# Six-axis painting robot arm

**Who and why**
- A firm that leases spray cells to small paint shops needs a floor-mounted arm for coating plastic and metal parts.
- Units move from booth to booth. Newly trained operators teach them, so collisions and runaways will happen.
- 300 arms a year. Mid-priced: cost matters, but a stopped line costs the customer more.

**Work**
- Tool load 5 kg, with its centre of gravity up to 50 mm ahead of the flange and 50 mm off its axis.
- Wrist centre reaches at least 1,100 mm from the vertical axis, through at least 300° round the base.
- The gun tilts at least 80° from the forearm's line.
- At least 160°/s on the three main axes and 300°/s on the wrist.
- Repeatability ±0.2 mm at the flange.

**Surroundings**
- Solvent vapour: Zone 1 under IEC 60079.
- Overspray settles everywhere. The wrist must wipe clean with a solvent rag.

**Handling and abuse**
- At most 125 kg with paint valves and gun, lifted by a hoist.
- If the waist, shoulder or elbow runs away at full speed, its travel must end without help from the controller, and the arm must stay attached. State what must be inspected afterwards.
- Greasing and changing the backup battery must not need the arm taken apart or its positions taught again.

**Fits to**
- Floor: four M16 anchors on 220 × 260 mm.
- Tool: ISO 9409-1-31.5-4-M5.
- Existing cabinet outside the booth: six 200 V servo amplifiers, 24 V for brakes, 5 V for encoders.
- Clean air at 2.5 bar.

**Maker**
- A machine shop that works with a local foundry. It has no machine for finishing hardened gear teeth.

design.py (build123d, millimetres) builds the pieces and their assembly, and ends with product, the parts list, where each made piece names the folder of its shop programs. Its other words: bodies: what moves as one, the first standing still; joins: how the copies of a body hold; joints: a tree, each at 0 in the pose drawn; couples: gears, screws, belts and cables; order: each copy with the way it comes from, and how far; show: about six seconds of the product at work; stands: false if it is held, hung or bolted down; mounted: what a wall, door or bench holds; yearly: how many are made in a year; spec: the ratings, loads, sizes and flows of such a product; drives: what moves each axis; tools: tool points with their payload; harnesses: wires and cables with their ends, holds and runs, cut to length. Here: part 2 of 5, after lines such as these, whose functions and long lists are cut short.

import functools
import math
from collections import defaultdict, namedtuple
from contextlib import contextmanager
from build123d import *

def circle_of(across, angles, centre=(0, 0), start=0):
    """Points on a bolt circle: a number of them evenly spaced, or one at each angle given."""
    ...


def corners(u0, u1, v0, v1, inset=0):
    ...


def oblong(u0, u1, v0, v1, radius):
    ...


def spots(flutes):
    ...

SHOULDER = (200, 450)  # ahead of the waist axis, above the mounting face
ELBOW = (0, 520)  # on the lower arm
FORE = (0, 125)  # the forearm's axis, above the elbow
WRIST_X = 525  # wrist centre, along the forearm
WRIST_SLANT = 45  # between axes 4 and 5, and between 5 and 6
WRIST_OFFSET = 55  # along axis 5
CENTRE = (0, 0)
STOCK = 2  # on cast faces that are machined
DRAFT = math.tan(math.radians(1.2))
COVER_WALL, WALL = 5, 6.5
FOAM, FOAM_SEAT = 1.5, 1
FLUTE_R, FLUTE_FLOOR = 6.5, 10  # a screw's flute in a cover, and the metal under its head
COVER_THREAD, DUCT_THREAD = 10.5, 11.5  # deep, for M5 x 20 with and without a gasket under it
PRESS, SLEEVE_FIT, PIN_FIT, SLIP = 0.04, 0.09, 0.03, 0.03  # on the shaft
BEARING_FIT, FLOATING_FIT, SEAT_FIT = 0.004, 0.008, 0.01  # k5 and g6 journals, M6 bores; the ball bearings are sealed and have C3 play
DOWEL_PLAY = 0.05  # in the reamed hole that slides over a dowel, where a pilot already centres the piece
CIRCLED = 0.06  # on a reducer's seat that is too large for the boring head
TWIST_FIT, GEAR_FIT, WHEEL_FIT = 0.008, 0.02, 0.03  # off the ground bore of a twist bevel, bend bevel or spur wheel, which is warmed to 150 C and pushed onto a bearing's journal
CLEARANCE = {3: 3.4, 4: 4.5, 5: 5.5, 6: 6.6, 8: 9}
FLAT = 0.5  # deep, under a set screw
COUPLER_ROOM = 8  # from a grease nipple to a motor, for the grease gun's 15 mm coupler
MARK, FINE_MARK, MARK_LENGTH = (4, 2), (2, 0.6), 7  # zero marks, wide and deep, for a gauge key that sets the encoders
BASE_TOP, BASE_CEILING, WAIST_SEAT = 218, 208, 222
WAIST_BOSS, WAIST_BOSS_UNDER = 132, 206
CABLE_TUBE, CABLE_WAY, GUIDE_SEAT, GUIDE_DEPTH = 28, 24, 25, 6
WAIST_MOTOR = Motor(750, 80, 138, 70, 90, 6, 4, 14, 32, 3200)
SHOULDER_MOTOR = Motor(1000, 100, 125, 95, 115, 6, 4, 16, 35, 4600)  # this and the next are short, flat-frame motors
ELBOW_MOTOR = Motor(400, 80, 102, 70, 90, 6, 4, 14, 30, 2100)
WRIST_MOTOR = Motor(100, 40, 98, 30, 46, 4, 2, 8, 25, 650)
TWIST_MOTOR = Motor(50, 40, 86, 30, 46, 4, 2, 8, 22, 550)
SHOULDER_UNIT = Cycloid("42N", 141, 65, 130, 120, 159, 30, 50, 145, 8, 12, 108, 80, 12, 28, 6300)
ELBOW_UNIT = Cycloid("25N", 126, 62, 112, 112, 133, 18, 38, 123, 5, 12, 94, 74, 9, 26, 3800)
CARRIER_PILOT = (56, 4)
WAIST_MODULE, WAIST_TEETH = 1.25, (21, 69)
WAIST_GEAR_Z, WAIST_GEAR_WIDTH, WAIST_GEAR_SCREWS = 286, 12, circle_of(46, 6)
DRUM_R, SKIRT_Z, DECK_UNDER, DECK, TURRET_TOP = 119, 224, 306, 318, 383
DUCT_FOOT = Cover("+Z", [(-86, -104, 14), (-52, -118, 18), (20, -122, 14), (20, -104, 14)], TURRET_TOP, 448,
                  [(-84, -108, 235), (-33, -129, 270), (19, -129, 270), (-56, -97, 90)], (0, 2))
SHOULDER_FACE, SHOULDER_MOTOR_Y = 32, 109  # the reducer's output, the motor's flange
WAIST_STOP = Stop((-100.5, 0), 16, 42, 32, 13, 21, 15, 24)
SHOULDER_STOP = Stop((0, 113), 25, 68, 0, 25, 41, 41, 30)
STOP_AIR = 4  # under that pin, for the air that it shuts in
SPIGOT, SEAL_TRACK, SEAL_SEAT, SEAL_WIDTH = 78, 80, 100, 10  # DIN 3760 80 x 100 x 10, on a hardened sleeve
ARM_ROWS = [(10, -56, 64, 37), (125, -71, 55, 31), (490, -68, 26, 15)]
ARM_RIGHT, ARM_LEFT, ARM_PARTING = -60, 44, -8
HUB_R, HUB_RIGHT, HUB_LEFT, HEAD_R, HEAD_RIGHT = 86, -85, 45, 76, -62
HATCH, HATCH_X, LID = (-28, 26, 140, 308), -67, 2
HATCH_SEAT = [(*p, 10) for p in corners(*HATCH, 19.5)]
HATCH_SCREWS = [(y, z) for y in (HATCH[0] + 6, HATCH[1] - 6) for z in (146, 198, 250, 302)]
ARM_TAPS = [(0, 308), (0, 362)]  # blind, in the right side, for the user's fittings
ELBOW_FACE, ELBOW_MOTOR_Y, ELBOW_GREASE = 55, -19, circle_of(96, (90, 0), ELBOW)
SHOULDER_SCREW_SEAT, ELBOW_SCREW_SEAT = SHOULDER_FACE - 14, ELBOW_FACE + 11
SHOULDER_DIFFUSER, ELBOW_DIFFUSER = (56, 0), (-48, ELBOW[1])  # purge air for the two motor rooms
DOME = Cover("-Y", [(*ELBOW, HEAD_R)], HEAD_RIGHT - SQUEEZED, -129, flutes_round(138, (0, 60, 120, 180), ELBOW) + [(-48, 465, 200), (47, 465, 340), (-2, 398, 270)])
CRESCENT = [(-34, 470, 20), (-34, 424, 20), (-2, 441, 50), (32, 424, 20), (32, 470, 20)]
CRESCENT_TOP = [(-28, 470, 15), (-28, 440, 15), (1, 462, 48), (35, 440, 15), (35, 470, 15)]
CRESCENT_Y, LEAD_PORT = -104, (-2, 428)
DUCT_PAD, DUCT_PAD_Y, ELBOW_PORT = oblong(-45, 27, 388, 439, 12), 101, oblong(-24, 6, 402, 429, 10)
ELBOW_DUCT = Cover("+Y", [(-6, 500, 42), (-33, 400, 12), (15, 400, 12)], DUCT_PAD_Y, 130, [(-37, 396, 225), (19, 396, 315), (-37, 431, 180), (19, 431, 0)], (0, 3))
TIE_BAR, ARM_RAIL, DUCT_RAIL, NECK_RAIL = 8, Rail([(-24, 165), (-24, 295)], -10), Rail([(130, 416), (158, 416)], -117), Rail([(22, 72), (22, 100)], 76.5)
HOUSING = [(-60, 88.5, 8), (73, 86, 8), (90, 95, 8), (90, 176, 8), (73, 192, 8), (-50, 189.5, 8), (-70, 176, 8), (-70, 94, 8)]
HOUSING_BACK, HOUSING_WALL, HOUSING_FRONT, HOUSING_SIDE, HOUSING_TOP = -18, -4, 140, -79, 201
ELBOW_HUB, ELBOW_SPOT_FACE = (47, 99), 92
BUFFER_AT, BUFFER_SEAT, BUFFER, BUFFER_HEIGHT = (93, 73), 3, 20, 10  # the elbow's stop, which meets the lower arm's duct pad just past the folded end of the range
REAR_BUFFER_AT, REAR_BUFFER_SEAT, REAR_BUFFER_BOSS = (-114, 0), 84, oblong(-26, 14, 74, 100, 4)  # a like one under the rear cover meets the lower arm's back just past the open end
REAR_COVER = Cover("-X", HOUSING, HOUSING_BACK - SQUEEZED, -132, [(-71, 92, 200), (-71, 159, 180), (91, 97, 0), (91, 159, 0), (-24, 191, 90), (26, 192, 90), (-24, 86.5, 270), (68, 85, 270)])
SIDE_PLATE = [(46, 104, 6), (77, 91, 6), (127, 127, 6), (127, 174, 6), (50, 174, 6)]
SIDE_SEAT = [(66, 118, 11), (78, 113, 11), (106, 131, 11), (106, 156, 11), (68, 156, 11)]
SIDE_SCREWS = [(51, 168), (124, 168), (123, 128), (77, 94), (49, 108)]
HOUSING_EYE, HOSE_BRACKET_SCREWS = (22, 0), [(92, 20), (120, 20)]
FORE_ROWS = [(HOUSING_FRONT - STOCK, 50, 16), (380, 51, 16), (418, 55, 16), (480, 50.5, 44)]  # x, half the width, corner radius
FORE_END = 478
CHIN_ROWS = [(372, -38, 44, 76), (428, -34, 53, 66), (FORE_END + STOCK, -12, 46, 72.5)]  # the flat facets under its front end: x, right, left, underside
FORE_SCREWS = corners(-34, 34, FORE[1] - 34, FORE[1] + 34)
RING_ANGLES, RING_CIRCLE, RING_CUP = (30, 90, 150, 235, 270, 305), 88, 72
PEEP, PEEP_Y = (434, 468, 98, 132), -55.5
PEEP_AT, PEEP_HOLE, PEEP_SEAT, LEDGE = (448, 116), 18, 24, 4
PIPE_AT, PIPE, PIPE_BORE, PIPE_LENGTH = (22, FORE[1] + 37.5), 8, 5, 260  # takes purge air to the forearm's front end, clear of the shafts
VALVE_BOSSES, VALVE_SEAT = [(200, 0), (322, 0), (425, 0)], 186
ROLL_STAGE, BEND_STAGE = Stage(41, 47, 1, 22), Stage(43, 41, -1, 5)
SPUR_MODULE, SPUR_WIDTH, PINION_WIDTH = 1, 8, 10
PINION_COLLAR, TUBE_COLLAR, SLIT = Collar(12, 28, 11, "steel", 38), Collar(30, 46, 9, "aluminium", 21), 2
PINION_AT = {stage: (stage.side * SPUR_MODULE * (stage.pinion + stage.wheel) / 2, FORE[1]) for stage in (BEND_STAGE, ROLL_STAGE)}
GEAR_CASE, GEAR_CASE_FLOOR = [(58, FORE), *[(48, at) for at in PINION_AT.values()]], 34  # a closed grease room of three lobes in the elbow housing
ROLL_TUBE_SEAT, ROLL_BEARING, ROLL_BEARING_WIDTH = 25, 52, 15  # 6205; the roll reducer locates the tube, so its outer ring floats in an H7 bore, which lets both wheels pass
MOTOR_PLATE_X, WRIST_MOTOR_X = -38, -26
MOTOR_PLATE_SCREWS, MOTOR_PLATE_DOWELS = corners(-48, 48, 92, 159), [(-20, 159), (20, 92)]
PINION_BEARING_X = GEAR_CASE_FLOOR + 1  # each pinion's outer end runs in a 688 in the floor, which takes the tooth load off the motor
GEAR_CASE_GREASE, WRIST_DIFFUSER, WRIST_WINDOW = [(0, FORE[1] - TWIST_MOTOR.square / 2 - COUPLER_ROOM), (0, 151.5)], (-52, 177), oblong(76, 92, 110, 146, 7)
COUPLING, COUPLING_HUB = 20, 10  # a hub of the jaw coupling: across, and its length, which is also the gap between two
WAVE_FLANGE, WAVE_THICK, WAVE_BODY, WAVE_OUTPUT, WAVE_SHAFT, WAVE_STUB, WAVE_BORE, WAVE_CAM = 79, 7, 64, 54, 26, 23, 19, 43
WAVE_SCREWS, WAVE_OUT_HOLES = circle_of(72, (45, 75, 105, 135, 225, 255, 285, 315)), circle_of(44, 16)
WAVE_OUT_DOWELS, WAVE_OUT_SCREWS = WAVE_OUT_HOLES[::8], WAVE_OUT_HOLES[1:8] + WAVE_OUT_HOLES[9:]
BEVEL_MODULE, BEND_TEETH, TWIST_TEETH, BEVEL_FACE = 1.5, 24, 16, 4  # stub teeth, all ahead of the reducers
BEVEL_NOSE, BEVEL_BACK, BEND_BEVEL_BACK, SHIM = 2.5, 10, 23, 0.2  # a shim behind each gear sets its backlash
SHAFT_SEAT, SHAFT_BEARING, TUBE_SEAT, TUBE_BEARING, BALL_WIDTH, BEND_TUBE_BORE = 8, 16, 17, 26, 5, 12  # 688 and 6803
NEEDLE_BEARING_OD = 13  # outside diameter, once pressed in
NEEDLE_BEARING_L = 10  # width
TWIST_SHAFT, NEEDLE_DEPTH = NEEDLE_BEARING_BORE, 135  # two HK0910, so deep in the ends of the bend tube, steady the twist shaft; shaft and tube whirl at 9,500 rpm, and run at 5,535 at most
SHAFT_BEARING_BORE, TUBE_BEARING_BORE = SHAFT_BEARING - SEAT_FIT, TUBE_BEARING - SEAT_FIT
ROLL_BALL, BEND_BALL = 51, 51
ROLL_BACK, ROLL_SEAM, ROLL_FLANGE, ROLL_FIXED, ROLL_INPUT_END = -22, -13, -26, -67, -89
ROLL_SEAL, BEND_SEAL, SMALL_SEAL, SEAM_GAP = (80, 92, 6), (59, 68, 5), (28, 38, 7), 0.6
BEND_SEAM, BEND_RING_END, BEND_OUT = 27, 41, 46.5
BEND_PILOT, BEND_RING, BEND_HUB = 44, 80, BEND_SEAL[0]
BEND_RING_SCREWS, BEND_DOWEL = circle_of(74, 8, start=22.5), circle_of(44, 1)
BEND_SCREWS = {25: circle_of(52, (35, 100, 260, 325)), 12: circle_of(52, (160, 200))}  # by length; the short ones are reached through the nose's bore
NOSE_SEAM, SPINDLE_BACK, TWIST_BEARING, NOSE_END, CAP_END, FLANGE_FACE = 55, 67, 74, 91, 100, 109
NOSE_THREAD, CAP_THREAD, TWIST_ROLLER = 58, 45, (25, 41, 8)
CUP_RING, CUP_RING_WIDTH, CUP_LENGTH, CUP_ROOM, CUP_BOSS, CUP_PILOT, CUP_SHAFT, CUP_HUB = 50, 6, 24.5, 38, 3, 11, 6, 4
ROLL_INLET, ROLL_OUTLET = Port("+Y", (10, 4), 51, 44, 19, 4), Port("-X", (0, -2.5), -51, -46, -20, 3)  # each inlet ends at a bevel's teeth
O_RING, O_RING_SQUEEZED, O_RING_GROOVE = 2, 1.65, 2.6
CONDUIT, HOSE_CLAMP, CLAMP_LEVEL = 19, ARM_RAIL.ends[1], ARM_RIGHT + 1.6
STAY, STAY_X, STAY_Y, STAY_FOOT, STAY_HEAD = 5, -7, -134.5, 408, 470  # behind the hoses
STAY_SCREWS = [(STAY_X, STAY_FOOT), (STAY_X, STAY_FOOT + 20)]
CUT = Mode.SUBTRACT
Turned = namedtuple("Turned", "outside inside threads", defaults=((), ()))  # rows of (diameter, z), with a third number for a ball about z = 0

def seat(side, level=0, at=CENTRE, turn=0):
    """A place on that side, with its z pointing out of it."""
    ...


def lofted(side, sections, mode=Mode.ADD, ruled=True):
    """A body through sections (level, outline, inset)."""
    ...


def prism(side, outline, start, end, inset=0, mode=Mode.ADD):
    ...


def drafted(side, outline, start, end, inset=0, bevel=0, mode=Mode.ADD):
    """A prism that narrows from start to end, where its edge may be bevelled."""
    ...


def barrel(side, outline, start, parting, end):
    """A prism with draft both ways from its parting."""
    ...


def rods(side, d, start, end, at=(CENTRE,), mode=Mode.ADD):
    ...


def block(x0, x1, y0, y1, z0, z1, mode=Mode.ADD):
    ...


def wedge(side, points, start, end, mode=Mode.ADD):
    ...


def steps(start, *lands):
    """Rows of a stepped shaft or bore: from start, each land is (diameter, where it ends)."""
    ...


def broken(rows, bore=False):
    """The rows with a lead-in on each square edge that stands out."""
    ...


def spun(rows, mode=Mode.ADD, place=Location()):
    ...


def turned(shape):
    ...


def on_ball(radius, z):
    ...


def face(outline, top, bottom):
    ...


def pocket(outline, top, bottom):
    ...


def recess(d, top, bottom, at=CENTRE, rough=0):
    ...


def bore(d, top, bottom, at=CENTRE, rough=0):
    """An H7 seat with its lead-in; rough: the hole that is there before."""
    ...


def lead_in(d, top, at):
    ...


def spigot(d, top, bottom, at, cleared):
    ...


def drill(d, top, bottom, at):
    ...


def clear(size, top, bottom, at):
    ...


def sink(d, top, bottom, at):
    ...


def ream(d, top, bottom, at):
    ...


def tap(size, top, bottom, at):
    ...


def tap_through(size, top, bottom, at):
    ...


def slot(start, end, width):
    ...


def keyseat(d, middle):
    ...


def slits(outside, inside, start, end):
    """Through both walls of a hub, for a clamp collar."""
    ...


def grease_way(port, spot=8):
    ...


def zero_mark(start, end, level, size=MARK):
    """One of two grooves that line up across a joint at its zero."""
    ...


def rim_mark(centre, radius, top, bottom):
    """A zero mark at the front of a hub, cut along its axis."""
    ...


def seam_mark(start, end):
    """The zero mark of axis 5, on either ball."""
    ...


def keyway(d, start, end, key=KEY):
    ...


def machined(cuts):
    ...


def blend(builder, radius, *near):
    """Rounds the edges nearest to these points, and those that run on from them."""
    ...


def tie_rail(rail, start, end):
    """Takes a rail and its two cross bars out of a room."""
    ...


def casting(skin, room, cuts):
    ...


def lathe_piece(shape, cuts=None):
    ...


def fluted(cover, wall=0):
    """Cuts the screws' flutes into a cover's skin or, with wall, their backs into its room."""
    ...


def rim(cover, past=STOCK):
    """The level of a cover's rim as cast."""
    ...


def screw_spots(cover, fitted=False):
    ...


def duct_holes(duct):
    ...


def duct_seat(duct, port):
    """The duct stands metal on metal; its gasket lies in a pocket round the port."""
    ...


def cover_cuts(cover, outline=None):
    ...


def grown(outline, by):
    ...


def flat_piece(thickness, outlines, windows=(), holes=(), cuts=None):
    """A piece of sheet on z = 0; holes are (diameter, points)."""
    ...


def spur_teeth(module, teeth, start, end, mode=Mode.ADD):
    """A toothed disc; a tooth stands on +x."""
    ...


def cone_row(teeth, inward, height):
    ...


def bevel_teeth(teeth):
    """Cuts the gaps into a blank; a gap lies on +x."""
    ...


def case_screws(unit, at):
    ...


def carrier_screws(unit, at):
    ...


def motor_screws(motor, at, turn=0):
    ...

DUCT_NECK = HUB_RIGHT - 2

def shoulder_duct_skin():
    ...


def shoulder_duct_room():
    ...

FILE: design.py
SHOULDER_DUCT_CUTS = {
    "-Z": [pocket(grown(DUCT_FOOT.outline, 3), rim(DUCT_FOOT), DUCT_FOOT.foot), *duct_holes(DUCT_FOOT)],
    "-Y": [pocket(oblong(STAY_X - 10, STAY_X + 10, STAY_FOOT - 10, DUCT_FOOT.top, 6), STAY_Y - STOCK, STAY_Y), tap(5, STAY_Y, STAY_Y + 7, STAY_SCREWS)],
    "+Y": [recess(SPIGOT + 18, HUB_RIGHT + SEAL_WIDTH + STOCK, HUB_RIGHT + SEAL_WIDTH, SHOULDER, SPIGOT - 14), spigot(SPIGOT + SLEEVE_FIT, HUB_RIGHT + SEAL_WIDTH, DUCT_NECK, SHOULDER, 142)],
}


def make_shoulder_duct():
    return casting(shoulder_duct_skin(), shoulder_duct_room(), SHOULDER_DUCT_CUTS)


def arm_section(back, front, corner):
    """Widest at the parting, for draft."""
    return [(back + corner + 0.6, ARM_RIGHT + corner, corner), (front - 15, ARM_RIGHT + 14, 14), (front - 14, ARM_PARTING, 14),
            (front - 15, ARM_LEFT - 14, 14), (back + 15, ARM_LEFT - 14, 14), (back + 14, ARM_PARTING, 14)]


def lower_arm_skin():
    with BuildPart() as skin:
        lofted("Z", [(z, arm_section(*row), 0) for z, *row in ARM_ROWS])
        lofted("Y", [(level, [(*CENTRE, HUB_R)], inset) for level, inset in ((HUB_RIGHT - STOCK, 9), (HUB_RIGHT + 6, 1.5), (ARM_PARTING, 0), (HUB_LEFT + STOCK, 1.2))])
        barrel("Y", DOME.outline, HEAD_RIGHT - STOCK, ARM_PARTING, HUB_LEFT + STOCK)
        lofted("Y", [(HEAD_RIGHT - STOCK, CRESCENT, 0), (ARM_PARTING, CRESCENT, -1.2), (ARM_PARTING + 22, CRESCENT, 18)])
        lofted("Y", [(ARM_PARTING + 20, DUCT_PAD, -3), (DUCT_PAD_Y + STOCK, DUCT_PAD, 0)])
        blend(skin, 10, (0, ARM_RIGHT, HUB_R))
        blend(skin, 4, (-9, ARM_LEFT, 386))
    return skin.part


ELBOW_CASE_SEAT, ELBOW_CASE_END = ELBOW_FACE - ELBOW_UNIT.flange_to, ELBOW_FACE - ELBOW_UNIT.length - 2


def lower_arm_room():
    with BuildPart() as room:
        lofted("Z", [(z, arm_section(back + 6, front, corner), WALL) for z, back, front, corner in ARM_ROWS])
        rods("Y", 2 * HEAD_R - 6, HUB_RIGHT, HUB_LEFT, [ELBOW], CUT)
        rods("Y", 150, SHOULDER_SCREW_SEAT, HUB_LEFT, mode=CUT)
        lofted("Y", [(level, [(*SHOULDER_STOP.at, SHOULDER_STOP.pin)], inset) for level, inset in ((ARM_LEFT, 0), (ARM_RIGHT, 9))], CUT)  # the stop's boss, from wall to wall
        rods("Y", 13, ARM_RIGHT, ARM_RIGHT + 14, ARM_TAPS, CUT)
        rods("Y", 13, HEAD_RIGHT, HEAD_RIGHT + 16, spots(DOME.flutes[-3:]), CUT)
        tie_rail(ARM_RAIL, ARM_RIGHT, ARM_LEFT)
        rods("Y", 2 * HUB_R - 17, HUB_RIGHT + 13, SHOULDER_SCREW_SEAT)
        rods("Y", SHOULDER_UNIT.carrier, SHOULDER_SCREW_SEAT - STOCK, SHOULDER_FACE, mode=CUT)
        rods("Y", SEAL_SEAT - 4, HUB_RIGHT - 10, 0)
        rods("Y", SHOULDER_UNIT.front, SHOULDER_FACE + STOCK, HUB_LEFT + 10)
        rods("Y", CARRIER_PILOT[0] - 2 * STOCK, 0, HUB_LEFT)
        spun([(0, HEAD_RIGHT - 10), *steps(HEAD_RIGHT - 10, (124, ELBOW_MOTOR_Y - STOCK), (ELBOW_MOTOR.pilot - 2 * STOCK, ELBOW_CASE_END), (ELBOW_UNIT.back - 2 * STOCK, ELBOW_CASE_SEAT + STOCK),
                                           (ELBOW_UNIT.flange - 2, HUB_LEFT + 10)), (0, HUB_LEFT + 10)], place=seat("+Y", 0, ELBOW))
        prism("Y", oblong(LEAD_PORT[0] - 20, LEAD_PORT[0] + 20, LEAD_PORT[1] - 12, LEAD_PORT[1] + 12, 10), HEAD_RIGHT - 10, ARM_PARTING)
        prism("Y", ELBOW_PORT, 0, DUCT_PAD_Y + 10)
        prism("Y", DUCT_PAD, 0, DUCT_PAD_Y - 15, WALL)
        rods("Y", 13, DUCT_PAD_Y - 24, DUCT_PAD_Y, screw_spots(ELBOW_DUCT, True), CUT)
    return room.part


LOWER_ARM_CUTS = {
    "+Y": [face(grown(DUCT_PAD, 3), DUCT_PAD_Y + STOCK, DUCT_PAD_Y), recess(2 * HUB_R, HUB_LEFT + STOCK, HUB_LEFT, rough=126), recess(2 * HEAD_R, HUB_LEFT + STOCK, HUB_LEFT, ELBOW, 126),
           recess(SHOULDER_UNIT.front + 4, HUB_LEFT, SHOULDER_FACE, rough=50), bore(CARRIER_PILOT[0], SHOULDER_FACE, SHOULDER_SCREW_SEAT - 1, rough=50),
           recess(ELBOW_UNIT.flange + 2, HUB_LEFT, ELBOW_CASE_SEAT, ELBOW, 106), bore(ELBOW_UNIT.back + CIRCLED, ELBOW_CASE_SEAT, ELBOW_CASE_END + 1, ELBOW, 106),
           bore(ELBOW_MOTOR.pilot, ELBOW_CASE_END, ELBOW_MOTOR_Y - STOCK, ELBOW, 64), rim_mark(CENTRE, HUB_R - 1, HUB_LEFT + 1, HUB_LEFT - MARK_LENGTH),
           clear(8, SHOULDER_FACE, SHOULDER_SCREW_SEAT - STOCK, carrier_screws(SHOULDER_UNIT, CENTRE)), tap(5, ELBOW_CASE_SEAT, ELBOW_CASE_SEAT - 11, case_screws(ELBOW_UNIT, ELBOW)),
           *duct_seat(ELBOW_DUCT, ELBOW_PORT), ream(SHOULDER_STOP.pin, ARM_LEFT, ARM_LEFT - SHOULDER_STOP.deep - STOP_AIR, [SHOULDER_STOP.at])],
    "-Y": [face([(*CENTRE, HUB_R)], HUB_RIGHT - STOCK, HUB_RIGHT), face([(*ELBOW, HEAD_R + 2), (-2, 436, 64)], HEAD_RIGHT - STOCK, HEAD_RIGHT), bore(SEAL_SEAT, HUB_RIGHT, HUB_RIGHT + SEAL_WIDTH, rough=94),
           recess(SEAL_SEAT - 2, HUB_RIGHT + SEAL_WIDTH, HUB_RIGHT + 14, rough=94), recess(SEAL_SEAT - 3, SHOULDER_SCREW_SEAT - STOCK, SHOULDER_SCREW_SEAT, rough=50),
           recess(110, ELBOW_MOTOR_Y - STOCK, ELBOW_MOTOR_Y, ELBOW, 64), lead_in(ELBOW_MOTOR.pilot, ELBOW_MOTOR_Y, ELBOW),
           tap_through(6, ELBOW_MOTOR_Y, ELBOW_CASE_END, motor_screws(ELBOW_MOTOR, ELBOW) + ELBOW_GREASE), tap(5, HEAD_RIGHT, HEAD_RIGHT + COVER_THREAD, spots(DOME.flutes)),
           tap(5, ELBOW_MOTOR_Y, ELBOW_MOTOR_Y + 6.5, [ELBOW_DIFFUSER]), recess(12, CLAMP_LEVEL - STOCK, CLAMP_LEVEL, HOSE_CLAMP), tap(5, CLAMP_LEVEL, CLAMP_LEVEL + 7.5, [HOSE_CLAMP]),
           tap(5, ARM_RIGHT, ARM_RIGHT + 8, ARM_TAPS)],
    "-X": [pocket(grown(oblong(*HATCH, 6), 0.6), HATCH_X - 5, HATCH_X), pocket(HATCH_SEAT, HATCH_X, HATCH_X + FOAM_SEAT), pocket(grown(HATCH_SEAT, -LEDGE), HATCH_X + FOAM_SEAT, HATCH_X + 12),
           tap(4, HATCH_X, HATCH_X + 7.5, HATCH_SCREWS), zero_mark((HUB_LEFT - MARK_LENGTH, ELBOW[1]), (HUB_LEFT + 1, ELBOW[1]), 1 - HEAD_R)],
}


def make_lower_arm():
    return casting(lower_arm_skin(), lower_arm_room(), LOWER_ARM_CUTS)


def dome_body(wall, past):
    with BuildPart() as body:
        drafted("Y", DOME.outline, rim(DOME, past), DOME.top + wall, wall + 0.8)
        fillet(body.faces().sort_by(Axis.Y)[0].edges(), 42 - wall)
        lofted("Y", [(rim(DOME, past), CRESCENT, wall), (CRESCENT_Y + wall, CRESCENT_TOP, wall)])
        if not wall:
            drafted("Y", [(*DOME.flutes[-1][:2], 6.2)], rim(DOME), DOME.foot - FLUTE_FLOOR - 1)
        fluted(DOME, wall)
    return body.part


def elbow_dome_skin():
    return dome_body(0, STOCK)


def elbow_dome_room():
    return dome_body(COVER_WALL, STOCK + 1)


ELBOW_DOME_CUTS = cover_cuts(DOME, [(*ELBOW, HEAD_R), (-2, 436, 62)])


def make_elbow_dome():
    return casting(elbow_dome_skin(), elbow_dome_room(), ELBOW_DOME_CUTS)


ELBOW_SPIGOT_END = ELBOW_HUB[1] - SEAL_WIDTH


def elbow_duct_skin():
    with BuildPart() as skin:
        lofted("Y", [(rim(ELBOW_DUCT), DOME.outline, 0.6), (ELBOW_DUCT.foot + 6, DOME.outline, 1), (ELBOW_DUCT.foot + 20, DOME.outline, 10), (ELBOW_DUCT.top + 5, DOME.outline, 32)])
        fillet(skin.edges().filter_by(GeomType.CIRCLE).sort_by(Axis.Y)[1:], 14)
        drafted("Y", ELBOW_DUCT.outline, rim(ELBOW_DUCT), ELBOW_DUCT.top, bevel=8)
        wedge("X", [(ELBOW_DUCT.top + 1, 450), (ELBOW_DUCT.top - 13, 380), (ELBOW_DUCT.top + 1, 380)], -80, 80, CUT)
        fluted(ELBOW_DUCT)
        drafted("Y", [(*ELBOW, SPIGOT / 2 + STOCK)], ELBOW_DUCT.foot, ELBOW_SPIGOT_END - STOCK)
    return skin.part


def elbow_duct_room():
    floor = ELBOW_DUCT.foot + 4
    with BuildPart() as room:
        lofted("Y", [(floor, DOME.outline, 6), (ELBOW_DUCT.foot + 17, DOME.outline, 14), (ELBOW_DUCT.top, DOME.outline, 34)])
        drafted("Y", ELBOW_DUCT.outline, floor, ELBOW_DUCT.top - 4.5, COVER_WALL, bevel=5)
        wedge("X", [(ELBOW_DUCT.top - 3.5, 450), (ELBOW_DUCT.top - 17.5, 380), (ELBOW_DUCT.top + 1, 380)], -80, 80, CUT)
        fluted(ELBOW_DUCT, COVER_WALL - 1)
        rods("Y", SPIGOT - 10, ELBOW_SPIGOT_END - 10, floor + 2, [ELBOW])
        prism("Y", ELBOW_PORT, rim(ELBOW_DUCT, 10), floor + 2)
    return room.part


ELBOW_DUCT_CUTS = {"-Y": [recess(SPIGOT + 8, ELBOW_SPIGOT_END - STOCK, ELBOW_SPIGOT_END, ELBOW, SPIGOT - 12), spigot(SPIGOT + SLEEVE_FIT, ELBOW_SPIGOT_END, ELBOW_DUCT.foot, ELBOW, 2 * HEAD_R + 4),
                          pocket(oblong(-64, 42, 376, 476, 12), rim(ELBOW_DUCT), ELBOW_DUCT.foot), *duct_holes(ELBOW_DUCT)]}


def make_elbow_duct():
    return casting(elbow_duct_skin(), elbow_duct_room(), ELBOW_DUCT_CUTS)


def fore_section(half, corner):
    """Highest and lowest at the parting, for draft."""
    reach = half - corner
    crown = reach * (1 + DRAFT)
    return [(y, FORE[1] + z, corner) for y, z in ((-reach, -reach), (0, -crown), (reach, -reach), (reach, reach), (0, crown), (-reach, reach))]


NECK = [(*CENTRE, 16), (40, 10, 34), (68, 110, 10), (-6, 110, 10)]
BUFFER_LUG = [(70, BUFFER_SEAT + 1, 3), (BUFFER_AT[0] + 9, BUFFER_SEAT + 1, 3), (BUFFER_AT[0] + 9, BUFFER_SEAT + 11, 3), (72, 44, 3)]
ROLL_BEARING_X = ROLL_STAGE.x + 2 * SPUR_WIDTH
ROLL_BEARING_END = ROLL_BEARING_X + ROLL_BEARING_WIDTH
CHEEK = [(72, 76), (150, 76), (150, 133)]  # cut off the right side, ahead of the elbow


def elbow_housing_skin():
    with BuildPart() as skin:
        lofted("X", [(HOUSING_BACK - STOCK, HOUSING, 0), (HOUSING_FRONT - 6, HOUSING, 0), (HOUSING_FRONT - 1, HOUSING, 5)])
        wedge("Y", CHEEK, -90, -40, CUT)
        lofted("X", [(40, fore_section(42, 16), 0), (58, fore_section(50, 16), 0), (HOUSING_FRONT + STOCK, fore_section(50, 16), 0)])
        barrel("Y", [(*CENTRE, HEAD_R)], ELBOW_HUB[0], HOUSING[1][0], ELBOW_HUB[1] + STOCK)
        barrel("Y", NECK, ELBOW_HUB[0] + 1, HOUSING[1][0], ELBOW_HUB[1] - 1.5)
        barrel("Y", BUFFER_LUG, BUFFER_AT[1] - 12, HOUSING[1][0], BUFFER_AT[1] + 12)
        prism("Y", SIDE_PLATE, HOUSING_SIDE + 6, HOUSING_SIDE - STOCK)
        rods("Z", 22, HOUSING_TOP - 8, HOUSING_TOP + STOCK, [HOUSING_EYE])
        rods("Z", 14, HOUSING_TOP - 8, HOUSING_TOP + STOCK, HOSE_BRACKET_SCREWS)
        blend(skin, 3, (76, 60, 78), (30, 48, 78))
    return skin.part


def elbow_housing_room():
    with BuildPart() as room:
        prism("X", HOUSING, HOUSING_WALL, HOUSING_FRONT - 10, COVER_WALL)
        wedge("Y", [(x - 4, z + 4) for x, z in CHEEK[::2]] + [(CHEEK[1][0], 70)], -90, -44, CUT)
        block(38, HOUSING_FRONT, HOUSING_SIDE, HOUSING_SIDE + 10, 70, HOUSING_TOP, CUT)
        rods("Z", 20, HOUSING_TOP - 14, HOUSING_TOP, [HOUSING_EYE], CUT)
        rods("Z", 14, HOUSING_TOP - 14, HOUSING_TOP, HOSE_BRACKET_SCREWS, CUT)
        for d, at in GEAR_CASE:
            rods("X", d + 2 * COVER_WALL, HOUSING_BACK, GEAR_CASE_FLOOR + COVER_WALL, [at], CUT)
        rods("X", ROLL_BEARING + 2 * WALL, GEAR_CASE_FLOOR, ROLL_BEARING_END + 1, [FORE], CUT)
        rods("X", SHAFT_BEARING + 2 * COVER_WALL, GEAR_CASE_FLOOR, GEAR_CASE_FLOOR + 15, PINION_AT.values(), CUT)
        block(HOUSING_BACK, GEAR_CASE_FLOOR, -10, 10, 80, FORE[1], CUT)  # ribs tie the gear case to the floor and the right wall
        block(HOUSING_BACK, GEAR_CASE_FLOOR + 8, HOUSING_SIDE, -60, FORE[1] - 16, FORE[1] + 16, CUT)
        for d, at in GEAR_CASE:
            rods("X", d - 2 * STOCK, HOUSING_BACK - 10, GEAR_CASE_FLOOR - STOCK, [at])
        rods("X", ROLL_BEARING - 2 * STOCK, 0, ROLL_BEARING_END + 2, [FORE])
        prism("X", WRIST_WINDOW, HOUSING_BACK - 10, 0)
        rods("X", 68, HOUSING_FRONT - 20, HOUSING_FRONT + 10, [FORE])
        rods("Y", 2 * HEAD_R - 16, ELBOW_SCREW_SEAT - 0.5, ELBOW_SPIGOT_END - 2)
        rods("Y", ELBOW_UNIT.front + 8, ELBOW_HUB[0] - 8, ELBOW_FACE - STOCK)
        rods("Y", CARRIER_PILOT[0] - 2 * STOCK, ELBOW_HUB[0], ELBOW_HUB[1])
        rods("Y", SEAL_SEAT - 6, ELBOW_SCREW_SEAT + 5, ELBOW_HUB[1] + 10)
        prism("Y", oblong(0, 60, 20, 102, 10), ELBOW_SCREW_SEAT + 0.5, ELBOW_SPIGOT_END - 2.5)
        spun(steps(ELBOW_SCREW_SEAT - 1, (ELBOW_SPOT_FACE - 1, ELBOW_SCREW_SEAT + STOCK), (CARRIER_PILOT[0] - 2 * STOCK, ELBOW_SCREW_SEAT - 1)), CUT, seat("+Y"))
        tie_rail(NECK_RAIL, ELBOW_FACE, ELBOW_HUB[1])
    return room.part

ELBOW_HOUSING_CUTS = {
    "-X": [pocket(grown(HOUSING, 3), HOUSING_BACK - STOCK, HOUSING_BACK), zero_mark((ELBOW_HUB[0] - 1, 0), (ELBOW_HUB[0] + MARK_LENGTH, 0), 1 - HEAD_R), tap(5, HOUSING_BACK, HOUSING_BACK + COVER_THREAD, spots(REAR_COVER.flutes) + [WRIST_DIFFUSER]),
           *[recess(d, HOUSING_BACK, GEAR_CASE_FLOOR, at) for d, at in GEAR_CASE],
           ream(SHAFT_BEARING, GEAR_CASE_FLOOR, PINION_BEARING_X + BALL_WIDTH + 1, list(PINION_AT.values())), *[lead_in(SHAFT_BEARING, GEAR_CASE_FLOOR, at) for at in PINION_AT.values()],
           tap_through(5, HOUSING_BACK, HOUSING_WALL, MOTOR_PLATE_SCREWS), ream(5, HOUSING_BACK, HOUSING_BACK + 8, MOTOR_PLATE_DOWELS),
           drill(8, HOUSING_BACK, HOUSING_WALL, FORE_SCREWS)],  # a long key reaches the forearm's screws through these
    "+X": [face(grown(fore_section(50, 16), 3), HOUSING_FRONT + STOCK, HOUSING_FRONT), bore(RING_CUP, HOUSING_FRONT, HOUSING_FRONT - 11, FORE, 66),
           bore(ROLL_BEARING, ROLL_BEARING_END + 1, GEAR_CASE_FLOOR - 1, FORE, 44), clear(6, HOUSING_FRONT, HOUSING_FRONT - 10, FORE_SCREWS), clear(PIPE, HOUSING_FRONT, HOUSING_FRONT - 10, [PIPE_AT])],
    "+Y": [face([(*CENTRE, HEAD_R + 1)], ELBOW_HUB[1] + STOCK, ELBOW_HUB[1]), bore(SEAL_SEAT, ELBOW_HUB[1], ELBOW_SPIGOT_END, rough=92),
           recess(ELBOW_SPOT_FACE, ELBOW_SCREW_SEAT + STOCK, ELBOW_SCREW_SEAT, rough=50), clear(8, ELBOW_SCREW_SEAT, ELBOW_FACE - STOCK, carrier_screws(ELBOW_UNIT, CENTRE))],
    "-Y": [face(grown(SIDE_PLATE, 2), HOUSING_SIDE - STOCK, HOUSING_SIDE), pocket(SIDE_SEAT, HOUSING_SIDE, HOUSING_SIDE + FOAM_SEAT), pocket(grown(SIDE_SEAT, -LEDGE), HOUSING_SIDE + FOAM_SEAT, HOUSING_SIDE + 11),
           tap(4, HOUSING_SIDE, HOUSING_SIDE + 7.5, SIDE_SCREWS), recess(ELBOW_UNIT.carrier + 4, ELBOW_FACE - STOCK, ELBOW_FACE, rough=50), bore(CARRIER_PILOT[0], ELBOW_FACE, ELBOW_FACE + 12, rough=50)],
    "+Z": [face([(*HOUSING_EYE, 14), (*HOSE_BRACKET_SCREWS[1], 14)], HOUSING_TOP + STOCK, HOUSING_TOP), tap_through(8, HOUSING_TOP, HOUSING_TOP - 14, [HOUSING_EYE]), tap(5, HOUSING_TOP, HOUSING_TOP - 10, HOSE_BRACKET_SCREWS)],
    "-Z": [sink(BUFFER + 2, BUFFER_SEAT - STOCK - 1, BUFFER_SEAT, [BUFFER_AT]), tap(6, BUFFER_SEAT, BUFFER_SEAT + 10, [BUFFER_AT])],
}


def make_elbow_housing():
    return casting(elbow_housing_skin(), elbow_housing_room(), ELBOW_HOUSING_CUTS)


def rear_cover_skin():
    with BuildPart() as skin:
        drafted("X", HOUSING, rim(REAR_COVER), REAR_COVER.top, bevel=6)
        fluted(REAR_COVER)
    return skin.part


def rear_cover_room():
    with BuildPart() as room:
        drafted("X", HOUSING, rim(REAR_COVER, 4), REAR_COVER.top + COVER_WALL + 1, COVER_WALL - 0.5)
        fluted(REAR_COVER, COVER_WALL - 1)
        drafted("X", REAR_BUFFER_BOSS, REAR_COVER.top, REAR_BUFFER_AT[0] + BUFFER / 2 + COVER_WALL, mode=CUT)
    return room.part


REAR_COVER_CUTS = cover_cuts(REAR_COVER) | {"-Z": [sink(BUFFER + 2, REAR_BUFFER_SEAT - STOCK - 1, REAR_BUFFER_SEAT, [REAR_BUFFER_AT]), tap(6, REAR_BUFFER_SEAT, REAR_BUFFER_SEAT + 10, [REAR_BUFFER_AT])]}


def make_rear_cover():
    return casting(rear_cover_skin(), rear_cover_room(), REAR_COVER_CUTS)


RING_SCREWS = circle_of(RING_CIRCLE, RING_ANGLES, FORE)
RING_SCREW_SEAT = FORE_END - 8
FORE_SPIGOT = HOUSING_FRONT - 5


def chin_section(right, left, under):
    return [(right + 5, under + 5 - right * DRAFT, 5), (0, under + 5, 5), (left - 5, under + 5 + left * DRAFT, 5), (left - 5, FORE[1], 5), (right + 5, FORE[1], 5)]


def forearm_skin():
    with BuildPart() as skin:
        lofted("X", [(x, fore_section(half, corner), 0) for x, half, corner in FORE_ROWS])
        lofted("X", [(x, chin_section(*row), 0) for x, *row in CHIN_ROWS])
        for side in (-1, 1):
            lofted("Y", [(side * 44, oblong(166, 362, 50, 144, 4), 0), (side * 53, oblong(150, 386, 40, 162, 4), 0)], CUT)
        for p, a in zip(RING_SCREWS, RING_ANGLES):
            prism("X", [(*p, 5), (*circle_of(50, [a], p)[0], 9)], RING_SCREW_SEAT - 33, RING_SCREW_SEAT, mode=CUT)
        drafted("Y", oblong(*PEEP, 4), -30, PEEP_Y - STOCK, -0.6)
        rods("Z", 22, FORE[1] + 45, VALVE_SEAT + STOCK, VALVE_BOSSES)
        rods("X", RING_CUP + 2 * STOCK, FORE_SPIGOT - STOCK, HOUSING_FRONT, [FORE])
    return skin.part


def forearm_room():
    with BuildPart() as room:
        lofted("X", [(x, oblong(-y, y, FORE[1] - z, FORE[1] + z, r), 0) for x, y, z, r in ((156, 38, 44, 11), (366, 38, 44.5, 11), (392, 45, 45, 11), (408, 47, 47, 12), (428, 37, 37, 33))])
        rods("X", 65, FORE_SPIGOT - 10, 170, [FORE])
        rods("X", RING_CUP - 2 * STOCK, 418, FORE_END + 10, [FORE])
    return room.part


FOREARM_CUTS = {
    "+Z": [face([(*VALVE_BOSSES[0], 14), (*VALVE_BOSSES[-1], 14)], VALVE_SEAT + STOCK, VALVE_SEAT), tap(6, VALVE_SEAT, VALVE_SEAT - 8, VALVE_BOSSES)],
    "-X": [recess(RING_CUP + 8, FORE_SPIGOT - STOCK, FORE_SPIGOT, FORE, 60), spigot(RING_CUP - 2 * SLIP, FORE_SPIGOT, HOUSING_FRONT, FORE, 134), tap(6, HOUSING_FRONT, HOUSING_FRONT + 12, FORE_SCREWS),
           drill(PIPE + 0.1, HOUSING_FRONT, HOUSING_FRONT + 17, [PIPE_AT])],
    "+X": [face([(*FORE, 72)], FORE_END + STOCK, FORE_END), bore(RING_CUP, FORE_END, FORE_END - 30, FORE, 66),
           bore(RING_CUP + 2 * O_RING_SQUEEZED, FORE_END, FORE_END - O_RING_GROOVE, FORE, 66), clear(5, FORE_END, RING_SCREW_SEAT, RING_SCREWS)],
    "-Y": [pocket(grown(oblong(*PEEP, 7), 4), PEEP_Y - STOCK, PEEP_Y), recess(PEEP_SEAT, PEEP_Y, PEEP_Y + FOAM_SEAT, PEEP_AT), recess(PEEP_HOLE, PEEP_Y + FOAM_SEAT, -26, PEEP_AT), tap(3, PEEP_Y, PEEP_Y + 7, corners(*PEEP, 4.5))],
}


def make_forearm():
    return casting(forearm_skin(), forearm_room(), FOREARM_CUTS)


PIPE_CUTS = {"-Z": [tap(6, 0, 8, [CENTRE])]}


def make_purge_pipe():
    with BuildPart() as pipe:
        rods("Z", PIPE, 0, PIPE_LENGTH)
        Hole(PIPE_BORE / 2)
        machined(PIPE_CUTS)
    return pipe.part


# ======== Turned pieces and gears; z is the station along the axis that each lies on
def tip_circle(module, teeth):
    return module * (teeth + 2)


def spur_gear(shape, module, teeth, width, cuts=None, key=0):
    start, (hub, end) = 0, shape.outside[-1]
    with BuildPart() as gear:
        spur_teeth(module, teeth, start, width)
        if end > width:
            spun([(0, width), (hub, width), *broken(shape.outside)[-2:], (0, end)])
        hole = [row for row in broken(shape.inside, bore=True) if row[0]]
        spun([(0, hole[0][1]), *hole, (0, end)], CUT)
        if key:
            keyway(shape.inside[0][0], start, shape.outside[-1][1], key)
        machined(cuts or {})
    return gear.part


def set_screw_holes(outside, inside, *stations):
    return {"+X": [tap_through(4, outside / 2, inside / 2 - 0.6, [(0, z) for z in stations])]}


CABLE_TUBE_SHAPE = Turned(steps(WAIST_BOSS_UNDER - STOCK, (CABLE_TUBE + PRESS, WAIST_SEAT - 7), (CABLE_TUBE + 2, DECK_UNDER - 4), (CABLE_TUBE, DECK + 1)),
                          steps(WAIST_BOSS_UNDER - STOCK, (GUIDE_SEAT, WAIST_BOSS_UNDER - STOCK + GUIDE_DEPTH), (CABLE_WAY, DECK + 1 - GUIDE_DEPTH), (GUIDE_SEAT, DECK + 1)))


def make_cable_tube():
    return lathe_piece(CABLE_TUBE_SHAPE)


STOP_SHAPES = {WAIST_STOP: Turned([*steps(-WAIST_STOP.deep, (WAIST_STOP.pin + PIN_FIT, WAIST_STOP.free - 4)), *steps(WAIST_STOP.free, (WAIST_STOP.tip, WAIST_STOP.free + WAIST_STOP.length))]),
               SHOULDER_STOP: Turned(steps(-SHOULDER_STOP.deep, (SHOULDER_STOP.pin + PRESS, SHOULDER_STOP.length)))}


CENTRE_HOLE = 2.5  # deep, 60 degrees


def make_waist_stop():
    tip = WAIST_STOP.free + WAIST_STOP.length
    with BuildPart() as pin:
        turned(STOP_SHAPES[WAIST_STOP])
        spun([(0, tip - CENTRE_HOLE), (2 * CENTRE_HOLE * math.tan(math.radians(30)), tip), (0, tip)], CUT)
    return pin.part


def make_shoulder_stop():
    return lathe_piece(STOP_SHAPES[SHOULDER_STOP])


WAIST_GEAR_BORE = 36
WAIST_GEAR_SHAPE = Turned(steps(0, (tip_circle(WAIST_MODULE, WAIST_TEETH[1]), WAIST_GEAR_WIDTH)), steps(0, (WAIST_GEAR_BORE, WAIST_GEAR_WIDTH)))
WAIST_GEAR_CUTS = {"+Z": [clear(4, WAIST_GEAR_WIDTH, 0, WAIST_GEAR_SCREWS)]}


def make_waist_gear():
    return spur_gear(WAIST_GEAR_SHAPE, WAIST_MODULE, WAIST_TEETH[1], WAIST_GEAR_WIDTH, WAIST_GEAR_CUTS)


WAIST_PINION_WIDTH = WAIST_GEAR_WIDTH + 3
WAIST_PINION_SHAPE = Turned(steps(0, (tip_circle(WAIST_MODULE, WAIST_TEETH[0]), WAIST_PINION_WIDTH)), steps(0, (WAIST_MOTOR.shaft, WAIST_PINION_WIDTH)))


def make_waist_pinion():
    return spur_gear(WAIST_PINION_SHAPE, WAIST_MODULE, WAIST_TEETH[0], WAIST_PINION_WIDTH, key=MOTOR_KEY)


HAT_SEAT = SHOULDER_FACE + SHOULDER_UNIT.flange_to
HAT_BRIM, HAT_CROWN = HAT_SEAT + 8, SHOULDER_MOTOR_Y - 10
MOTOR_FLANGE_SHAPE = Turned(steps(HAT_SEAT, (SHOULDER_UNIT.flange, HAT_BRIM), (130, SHOULDER_MOTOR_Y)), steps(HAT_SEAT, (SHOULDER_UNIT.back, HAT_CROWN), (SHOULDER_MOTOR.pilot, SHOULDER_MOTOR_Y)))
SHOULDER_GREASE = [(0, SHOULDER_MOTOR.square / 2 + COUPLER_ROOM), (0, -56.5)]  # in and out; the inlet narrows to pass inside the reducer's seat
MOTOR_FLANGE_CUTS = {"-Z": [clear(8, HAT_SEAT, HAT_BRIM, case_screws(SHOULDER_UNIT, CENTRE))],
                     "+Z": [tap_through(6, SHOULDER_MOTOR_Y, HAT_CROWN, motor_screws(SHOULDER_MOTOR, CENTRE) + SHOULDER_GREASE[1:]), tap(5, SHOULDER_MOTOR_Y, SHOULDER_MOTOR_Y - 6, [SHOULDER_DIFFUSER]),
                            tap(6, SHOULDER_MOTOR_Y, SHOULDER_MOTOR_Y - 5.5, SHOULDER_GREASE[:1]), drill(3, SHOULDER_MOTOR_Y, HAT_CROWN, SHOULDER_GREASE[:1])]}


def make_motor_flange():
    return lathe_piece(MOTOR_FLANGE_SHAPE, MOTOR_FLANGE_CUTS)


def flat_for_screw(d, z):
    return pocket(oblong(-9, 9, z - 3, z + 3, 2.5), d / 2 + 0.5, d / 2 - FLAT)


SPUR_LENGTH, SPUR_SCREW, HUB_WALL = 2 * SPUR_WIDTH, 1.5 * SPUR_WIDTH, 3.5
WHEEL_SEATS = {ROLL_STAGE: ROLL_TUBE_SEAT, BEND_STAGE: TUBE_SEAT}  # the shrink fits hold ten times the motors' peak torque; a set screw only secures each
WHEEL_BORES = {stage: (bearing, WHEEL_SEATS[stage] - WHEEL_FIT) for stage, bearing in ((ROLL_STAGE, TUBE_BEARING_BORE), (BEND_STAGE, SHAFT_BEARING_BORE))}  # each wheel holds the bearing of the next shaft inward
WHEEL_SHAPES = {stage: Turned(steps(0, (tip_circle(SPUR_MODULE, stage.wheel), SPUR_WIDTH), (WHEEL_SEATS[stage] + 2 * HUB_WALL, SPUR_LENGTH)), steps(0, (bearing, BALL_WIDTH), (d, SPUR_LENGTH))) for stage, (bearing, d) in WHEEL_BORES.items()}
WHEEL_CUTS = {stage: set_screw_holes(d + 2 * HUB_WALL, d, SPUR_SCREW) for stage, d in WHEEL_SEATS.items()}
PINION_HUB, PINION_STEM, PINION_JOURNAL, PINION_BACK, PINION_SEAT = 14, 10.5, SHAFT_SEAT + BEARING_FIT, WRIST_MOTOR_X + 9, WRIST_MOTOR_X + WRIST_MOTOR.reach
PINION_FACE = {stage: stage.x + (SPUR_WIDTH + PINION_WIDTH) / 2 for stage in PINION_AT}
PINION_SHAPES = {stage: Turned(steps(x - PINION_BEARING_X - BALL_WIDTH, (PINION_JOURNAL, x - PINION_BEARING_X), (PINION_STEM, 0), (tip_circle(SPUR_MODULE, stage.pinion), PINION_WIDTH),
                                     (PINION_HUB, x - PINION_BACK - PINION_COLLAR.width), (PINION_COLLAR.bore, x - PINION_BACK)),
                               steps(x - PINION_BEARING_X - BALL_WIDTH, (0, x - PINION_SEAT), (WRIST_MOTOR.shaft, x - PINION_BACK))) for stage, x in PINION_FACE.items()}
PINION_CUTS = {stage: slits(PINION_HUB, WRIST_MOTOR.shaft, x - PINION_SEAT + SLIT, x - PINION_BACK + SLIT) for stage, x in PINION_FACE.items()}


def wheel(stage):
    return spur_gear(WHEEL_SHAPES[stage], SPUR_MODULE, stage.wheel, SPUR_WIDTH, WHEEL_CUTS[stage])


def pinion(stage):
    with BuildPart() as gaps:
        rods("Z", tip_circle(SPUR_MODULE, stage.pinion) + 1, 0, PINION_WIDTH)
        spur_teeth(SPUR_MODULE, stage.pinion, 0, PINION_WIDTH, CUT)
    with BuildPart() as gear:
        turned(PINION_SHAPES[stage])
        add(gaps.part, mode=CUT)
        machined(PINION_CUTS[stage])
    return gear.part


def make_roll_gear():
    return wheel(ROLL_STAGE)


def make_bend_gear():
    return wheel(BEND_STAGE)


def make_roll_pinion():
    return pinion(ROLL_STAGE)


def make_bend_pinion():
    return pinion(BEND_STAGE)


ROLL_TUBE, ROLL_TUBE_BORE, ROLL_TUBE_END = TUBE_COLLAR.bore, 20, WRIST_X + ROLL_FIXED - 11
ROLL_JOURNALS = [ROLL_TUBE_SEAT + BEARING_FIT]
ROLL_TUBE_SHAPE = Turned(steps(ROLL_STAGE.x + BALL_WIDTH + 1, (ROLL_JOURNALS[0], ROLL_BEARING_END), (ROLL_TUBE, ROLL_TUBE_END)),
                         steps(ROLL_STAGE.x + BALL_WIDTH + 1, (ROLL_TUBE_BORE, WRIST_X + ROLL_INPUT_END), (WAVE_STUB, ROLL_TUBE_END)))
ROLL_TUBE_CUTS = slits(ROLL_TUBE, ROLL_TUBE_BORE, ROLL_TUBE_END - 22, ROLL_TUBE_END + SLIT)
ROLL_TUBE_CUTS["+X"] += [flat_for_screw(ROLL_TUBE_SEAT, ROLL_STAGE.x + SPUR_SCREW)]


def make_roll_tube():
    return lathe_piece(ROLL_TUBE_SHAPE, ROLL_TUBE_CUTS)


# The bend tube and the twist shaft are located at the wrist, and float in their rear bearings
BEVEL_BEARING_END, BEND_BEVEL_SCREW, BEVEL_KEY, END_FLOAT = BEVEL_BACK + BALL_WIDTH, 17.8, (BEVEL_NOSE + BEVEL_BACK) / 2, 1
TUBE_JOURNALS, SHAFT_JOURNALS = ([d + BEARING_FIT, d - FLOATING_FIT] for d in (TUBE_SEAT, SHAFT_SEAT))
BEND_TUBE, BEND_TUBE_BACK, BEND_TUBE_END = 18, BEND_STAGE.x + BALL_WIDTH, WRIST_X - BEVEL_BEARING_END
NEEDLE_WAY, NEEDLE_SEAT = NEEDLE_BEARING_OD + 0.2, NEEDLE_BEARING_OD - SEAT_FIT
NEEDLE_HOLES = [(NEEDLE_WAY, NEEDLE_DEPTH), (NEEDLE_SEAT, NEEDLE_DEPTH + NEEDLE_BEARING_L), (NEEDLE_BEARING_OD - 0.2, NEEDLE_DEPTH + NEEDLE_BEARING_L + 1)]  # from each end: the cup's way, its reamed seat, the drill before the reamer
NEEDLES_AT = [BEND_TUBE_BACK + NEEDLE_DEPTH, BEND_TUBE_END - NEEDLE_DEPTH - NEEDLE_BEARING_L]
NEEDLE_ROWS = [*steps(0, *NEEDLE_HOLES), (BEND_TUBE_BORE, NEEDLE_HOLES[-1][1])]
BEND_TUBE_SHAPE = Turned(steps(BEND_TUBE_BACK, (TUBE_JOURNALS[1], ROLL_STAGE.x + BALL_WIDTH + END_FLOAT), (BEND_TUBE, WRIST_X - BEND_BEVEL_BACK - BALL_WIDTH), (TUBE_JOURNALS[0], BEND_TUBE_END)),
                         [(d, BEND_TUBE_BACK + deep) for d, deep in NEEDLE_ROWS] + [(d, BEND_TUBE_END - deep) for d, deep in NEEDLE_ROWS[::-1]])
BEND_TUBE_CUTS = {"+X": [flat_for_screw(TUBE_SEAT, x) for x in (BEND_STAGE.x + SPUR_SCREW, WRIST_X - BEND_BEVEL_SCREW)]}


def make_bend_tube():
    return lathe_piece(BEND_TUBE_SHAPE, BEND_TUBE_CUTS)


TWIST_SHAFT_BACK = MOTOR_PLATE_X + TWIST_MOTOR.reach + COUPLING_HUB
TWIST_SHAFT_SHAPE = Turned(steps(TWIST_SHAFT_BACK, (SHAFT_JOURNALS[1], BEND_TUBE_BACK + END_FLOAT / 2))  # a 30 degree shoulder leads it into the needles
                           + steps(BEND_TUBE_BACK + END_FLOAT / 2 + 0.9, (TWIST_SHAFT, BEND_TUBE_END), (SHAFT_JOURNALS[0], WRIST_X - BEVEL_NOSE)))
TWIST_SHAFT_CUTS = {"+X": [flat_for_screw(SHAFT_SEAT, TWIST_SHAFT_BACK + COUPLING_HUB / 2), keyseat(SHAFT_SEAT, WRIST_X - BEVEL_KEY)]}


def make_twist_shaft():
    return lathe_piece(TWIST_SHAFT_SHAPE, TWIST_SHAFT_CUTS)


SHORT_SHAFT = 10
IDLER_SHAPE = Turned(steps(BEVEL_NOSE, (SHAFT_JOURNALS[0], BEVEL_BEARING_END), (SHORT_SHAFT, WRIST_OFFSET - BEVEL_BEARING_END), (SHAFT_JOURNALS[0], WRIST_OFFSET - BEVEL_NOSE)))
IDLER_CUTS = {"+X": [keyseat(SHAFT_SEAT, s) for s in (BEVEL_KEY, WRIST_OFFSET - BEVEL_KEY)]}


def make_idler_shaft():
    return lathe_piece(IDLER_SHAPE, IDLER_CUTS)


CUP_MOUTH = SPINDLE_BACK - CUP_LENGTH
CUP_SEAT, CUP_HUB_BACK, CUP_SET_SCREWS = CUP_MOUTH + CUP_RING_WIDTH, CUP_MOUTH - CUP_HUB, CUP_MOUTH - CUP_HUB / 2
NOSE_BEARING = CUP_HUB_BACK - 1 - BALL_WIDTH
NOSE_JOURNALS = [SHAFT_JOURNALS[0], CUP_SHAFT - FLOATING_FIT]
NOSE_SHAFT_SHAPE = Turned(steps(BEVEL_NOSE, (NOSE_JOURNALS[0], BEVEL_BEARING_END), (SHORT_SHAFT, NOSE_BEARING), (NOSE_JOURNALS[0], CUP_HUB_BACK), (NOSE_JOURNALS[1], CUP_SEAT)))
NOSE_SHAFT_FLAT = flat_for_screw(CUP_SHAFT, CUP_HUB_BACK + 3.2)
NOSE_SHAFT_CUTS = {"+X": [NOSE_SHAFT_FLAT, keyseat(SHAFT_SEAT, BEVEL_KEY)], "+Y": [NOSE_SHAFT_FLAT]}


def make_nose_shaft():
    return lathe_piece(NOSE_SHAFT_SHAPE, NOSE_SHAFT_CUTS)


BEVEL_TIP, BEVEL_TOE = 0.8 * BEVEL_MODULE, 0.73 * BEVEL_MODULE  # lower at the toe, for an even tip clearance


def bevel_blank(teeth, behind, inside):
    """The toothed rim, the rows behind it, and the rows of the dish and bore."""
    toe, heel = cone_row(teeth, BEVEL_FACE, BEVEL_TOE), cone_row(teeth, 0, BEVEL_TIP)
    return Turned([toe, heel, (heel[0], behind[0][1]), *behind], [toe, (toe[0] - 1, inside[0][1]), *inside])


BEND_BEVEL_HUB = TUBE_SEAT + 2 * HUB_WALL
BEND_BEVEL_SHAPE = bevel_blank(BEND_TEETH, steps(14, (BEND_BEVEL_HUB, BEND_BEVEL_BACK - 2), (TUBE_SEAT + 4, BEND_BEVEL_BACK - SHIM)), steps(BEVEL_BACK, (SHAFT_BEARING_BORE, BEVEL_BEARING_END), (TUBE_SEAT - GEAR_FIT, BEND_BEVEL_BACK - SHIM)))
BEND_BEVEL_CUTS = set_screw_holes(BEND_BEVEL_HUB, TUBE_SEAT, BEND_BEVEL_SCREW)
TWIST_BEVEL_SHAPE = bevel_blank(TWIST_TEETH, steps(BEVEL_BACK - 0.7, (12.5, BEVEL_BACK - SHIM)), steps(4.5, (SHAFT_SEAT - TWIST_FIT, BEVEL_BACK - SHIM)))


def make_bend_bevel():
    with BuildPart() as gear:
        turned(BEND_BEVEL_SHAPE)
        bevel_teeth(BEND_TEETH)
        machined(BEND_BEVEL_CUTS)
    return gear.part


def make_twist_bevel():
    with BuildPart() as gear:
        turned(TWIST_BEVEL_SHAPE)
        bevel_teeth(TWIST_TEETH)
        keyway(SHAFT_SEAT, 0, BEVEL_BACK)
    return gear.part


RING_BACK, RING_FLOOR, RING_FRONT, WRIST_BARREL = FORE_END - WRIST_X, ROLL_FIXED - 5, ROLL_SEAM - SEAM_GAP, 100
WRIST_RING_SHAPE = Turned(steps(RING_FLOOR, (RING_CUP - 2 * SLIP, RING_BACK), (WRIST_BARREL, RING_FRONT)),
                          steps(RING_FLOOR, (37, ROLL_FIXED), (WAVE_OUTPUT, ROLL_FIXED + 2), (WAVE_BODY + 2, RING_BACK + 10), (WAVE_FLANGE + 3, RING_FRONT - ROLL_SEAL[2]), (ROLL_SEAL[1], RING_FRONT)))
WRIST_RING_CUTS = {"-Z": [tap(5, RING_BACK, RING_BACK + 10, circle_of(RING_CIRCLE, RING_ANGLES)), clear(3, RING_FLOOR, ROLL_FIXED, WAVE_OUT_SCREWS), ream(4 + DOWEL_PLAY, RING_FLOOR, ROLL_FIXED, WAVE_OUT_DOWELS)],
                   "-X": [zero_mark((0, RING_FRONT - 8), (0, RING_FRONT + 1), -WRIST_BARREL / 2, FINE_MARK)]}


def make_wrist_ring():
    return lathe_piece(WRIST_RING_SHAPE, WRIST_RING_CUTS)


PRESSURE_RING = 1


def make_pressure_ring():
    """One hard washer for all the screws of the roll reducer's output; it keeps the dowels in."""
    return flat_piece(PRESSURE_RING, [[(*CENTRE, 26)]], holes=[(37, [CENTRE]), (CLEARANCE[3], WAVE_OUT_SCREWS)])


HUB_THREAD, HUB_RING, HUB_LIP = 28, 7, 23.4
TUBE_BEARING_BACK, ROLL_PILOT = -BEND_BEVEL_BACK - BALL_WIDTH, 60
HUB_BACK = TUBE_BEARING_BACK - HUB_RING
ROLL_HUB_SHAPE = Turned(steps(HUB_BACK, (34 - SLIP, ROLL_FLANGE), (WAVE_FLANGE, ROLL_BACK), (ROLL_PILOT - SLIP, ROLL_BACK + 2)),
                        steps(HUB_BACK, (HUB_THREAD, TUBE_BEARING_BACK - 2), (HUB_THREAD + 0.4, TUBE_BEARING_BACK + 0.5), (TUBE_BEARING_BORE, -BEND_BEVEL_BACK), (HUB_LIP, 1.5 - BEND_BEVEL_BACK), (TUBE_BEARING, ROLL_BACK + 2)),
                        [(HUB_THREAD, HUB_BACK, TUBE_BEARING_BACK - 2, False)])
ROLL_HUB_CUTS = {"+Z": [clear(3, ROLL_BACK, ROLL_FLANGE, WAVE_SCREWS)]}


def make_roll_hub():
    return lathe_piece(ROLL_HUB_SHAPE, ROLL_HUB_CUTS)


HUB_RING_SHAPE = Turned(steps(HUB_BACK, (HUB_THREAD, TUBE_BEARING_BACK)), steps(HUB_BACK, (22, TUBE_BEARING_BACK)), [(HUB_THREAD, HUB_BACK, TUBE_BEARING_BACK, True)])
HUB_RING_CUTS = {"-Z": [pocket(slot((-16, 0), (16, 0), 3.5), HUB_BACK, HUB_BACK + 1.5)]}


def make_hub_ring():
    return lathe_piece(HUB_RING_SHAPE, HUB_RING_CUTS)


BEVEL_ROOM, NIPPLE_ROOM = 42, 12
ROLL_HOUSING_SHAPE = Turned([*steps(ROLL_BACK, (SPIGOT + SLEEVE_FIT, ROLL_SEAM), (WRIST_BARREL, 10)), (*on_ball(math.hypot(50, 10), 50), math.hypot(50, 10))],
                            [*steps(ROLL_BACK, (ROLL_PILOT, -5), (BEVEL_ROOM, 0)), (0, 0), (0, 50)])
ROLL_HOUSING_CUTS = {"-Z": [tap(3, ROLL_BACK, ROLL_BACK + 6, WAVE_SCREWS)], "+Y": grease_way(ROLL_INLET, NIPPLE_ROOM), "-X": grease_way(ROLL_OUTLET),
                     "-Y": [zero_mark((0, ROLL_SEAM - 1), (0, 10), -WRIST_BARREL / 2, FINE_MARK), seam_mark(BEND_SEAM - 3, BEND_SEAM + 1)],
                     ("+Z", 0, WRIST_SLANT, 0): [face([(*CENTRE, 46)], ROLL_BALL + 0.5, BEND_SEAM), recess(BEVEL_ROOM, BEND_SEAM, 1), bore(BEND_PILOT, BEND_SEAM, BEND_BEVEL_BACK, rough=BEVEL_ROOM),
                                                 tap(3, BEND_SEAM, BEND_SEAM - 6.8, BEND_RING_SCREWS)]}


def make_roll_housing():
    return lathe_piece(ROLL_HOUSING_SHAPE, ROLL_HOUSING_CUTS)


NOSE_ROOT, NOSE_TIP, NOSE_PILOT, NOSE_BACK, NOSE_LOCK, TWIST_ROOM = 73, 52, 55, 34, 37.5, 30
BEND_SCREW_SEATS = {length: BEND_OUT + length - 6 for length in BEND_SCREWS}
BEND_HOUSING_SHAPE = Turned([on_ball(BEND_BALL, -50), (2 * BEND_BALL, 0, BEND_BALL), (*on_ball(BEND_BALL, 15), BEND_BALL), (NOSE_ROOT, NOSE_SEAM)],
                            steps(-50, (0, -2), (TWIST_ROOM, NOSE_BACK - 4), (NOSE_PILOT, NOSE_SEAM - 14), (NOSE_THREAD + 0.4, NOSE_SEAM - 11), (NOSE_THREAD, NOSE_SEAM)), [(NOSE_THREAD, NOSE_SEAM, NOSE_SEAM - 11, False)])
BEND_MOUTH, BEND_FLOOR, BEND_FACE = (s - WRIST_OFFSET for s in (BEND_SEAM + SEAM_GAP, BEND_OUT - 2, BEND_OUT))
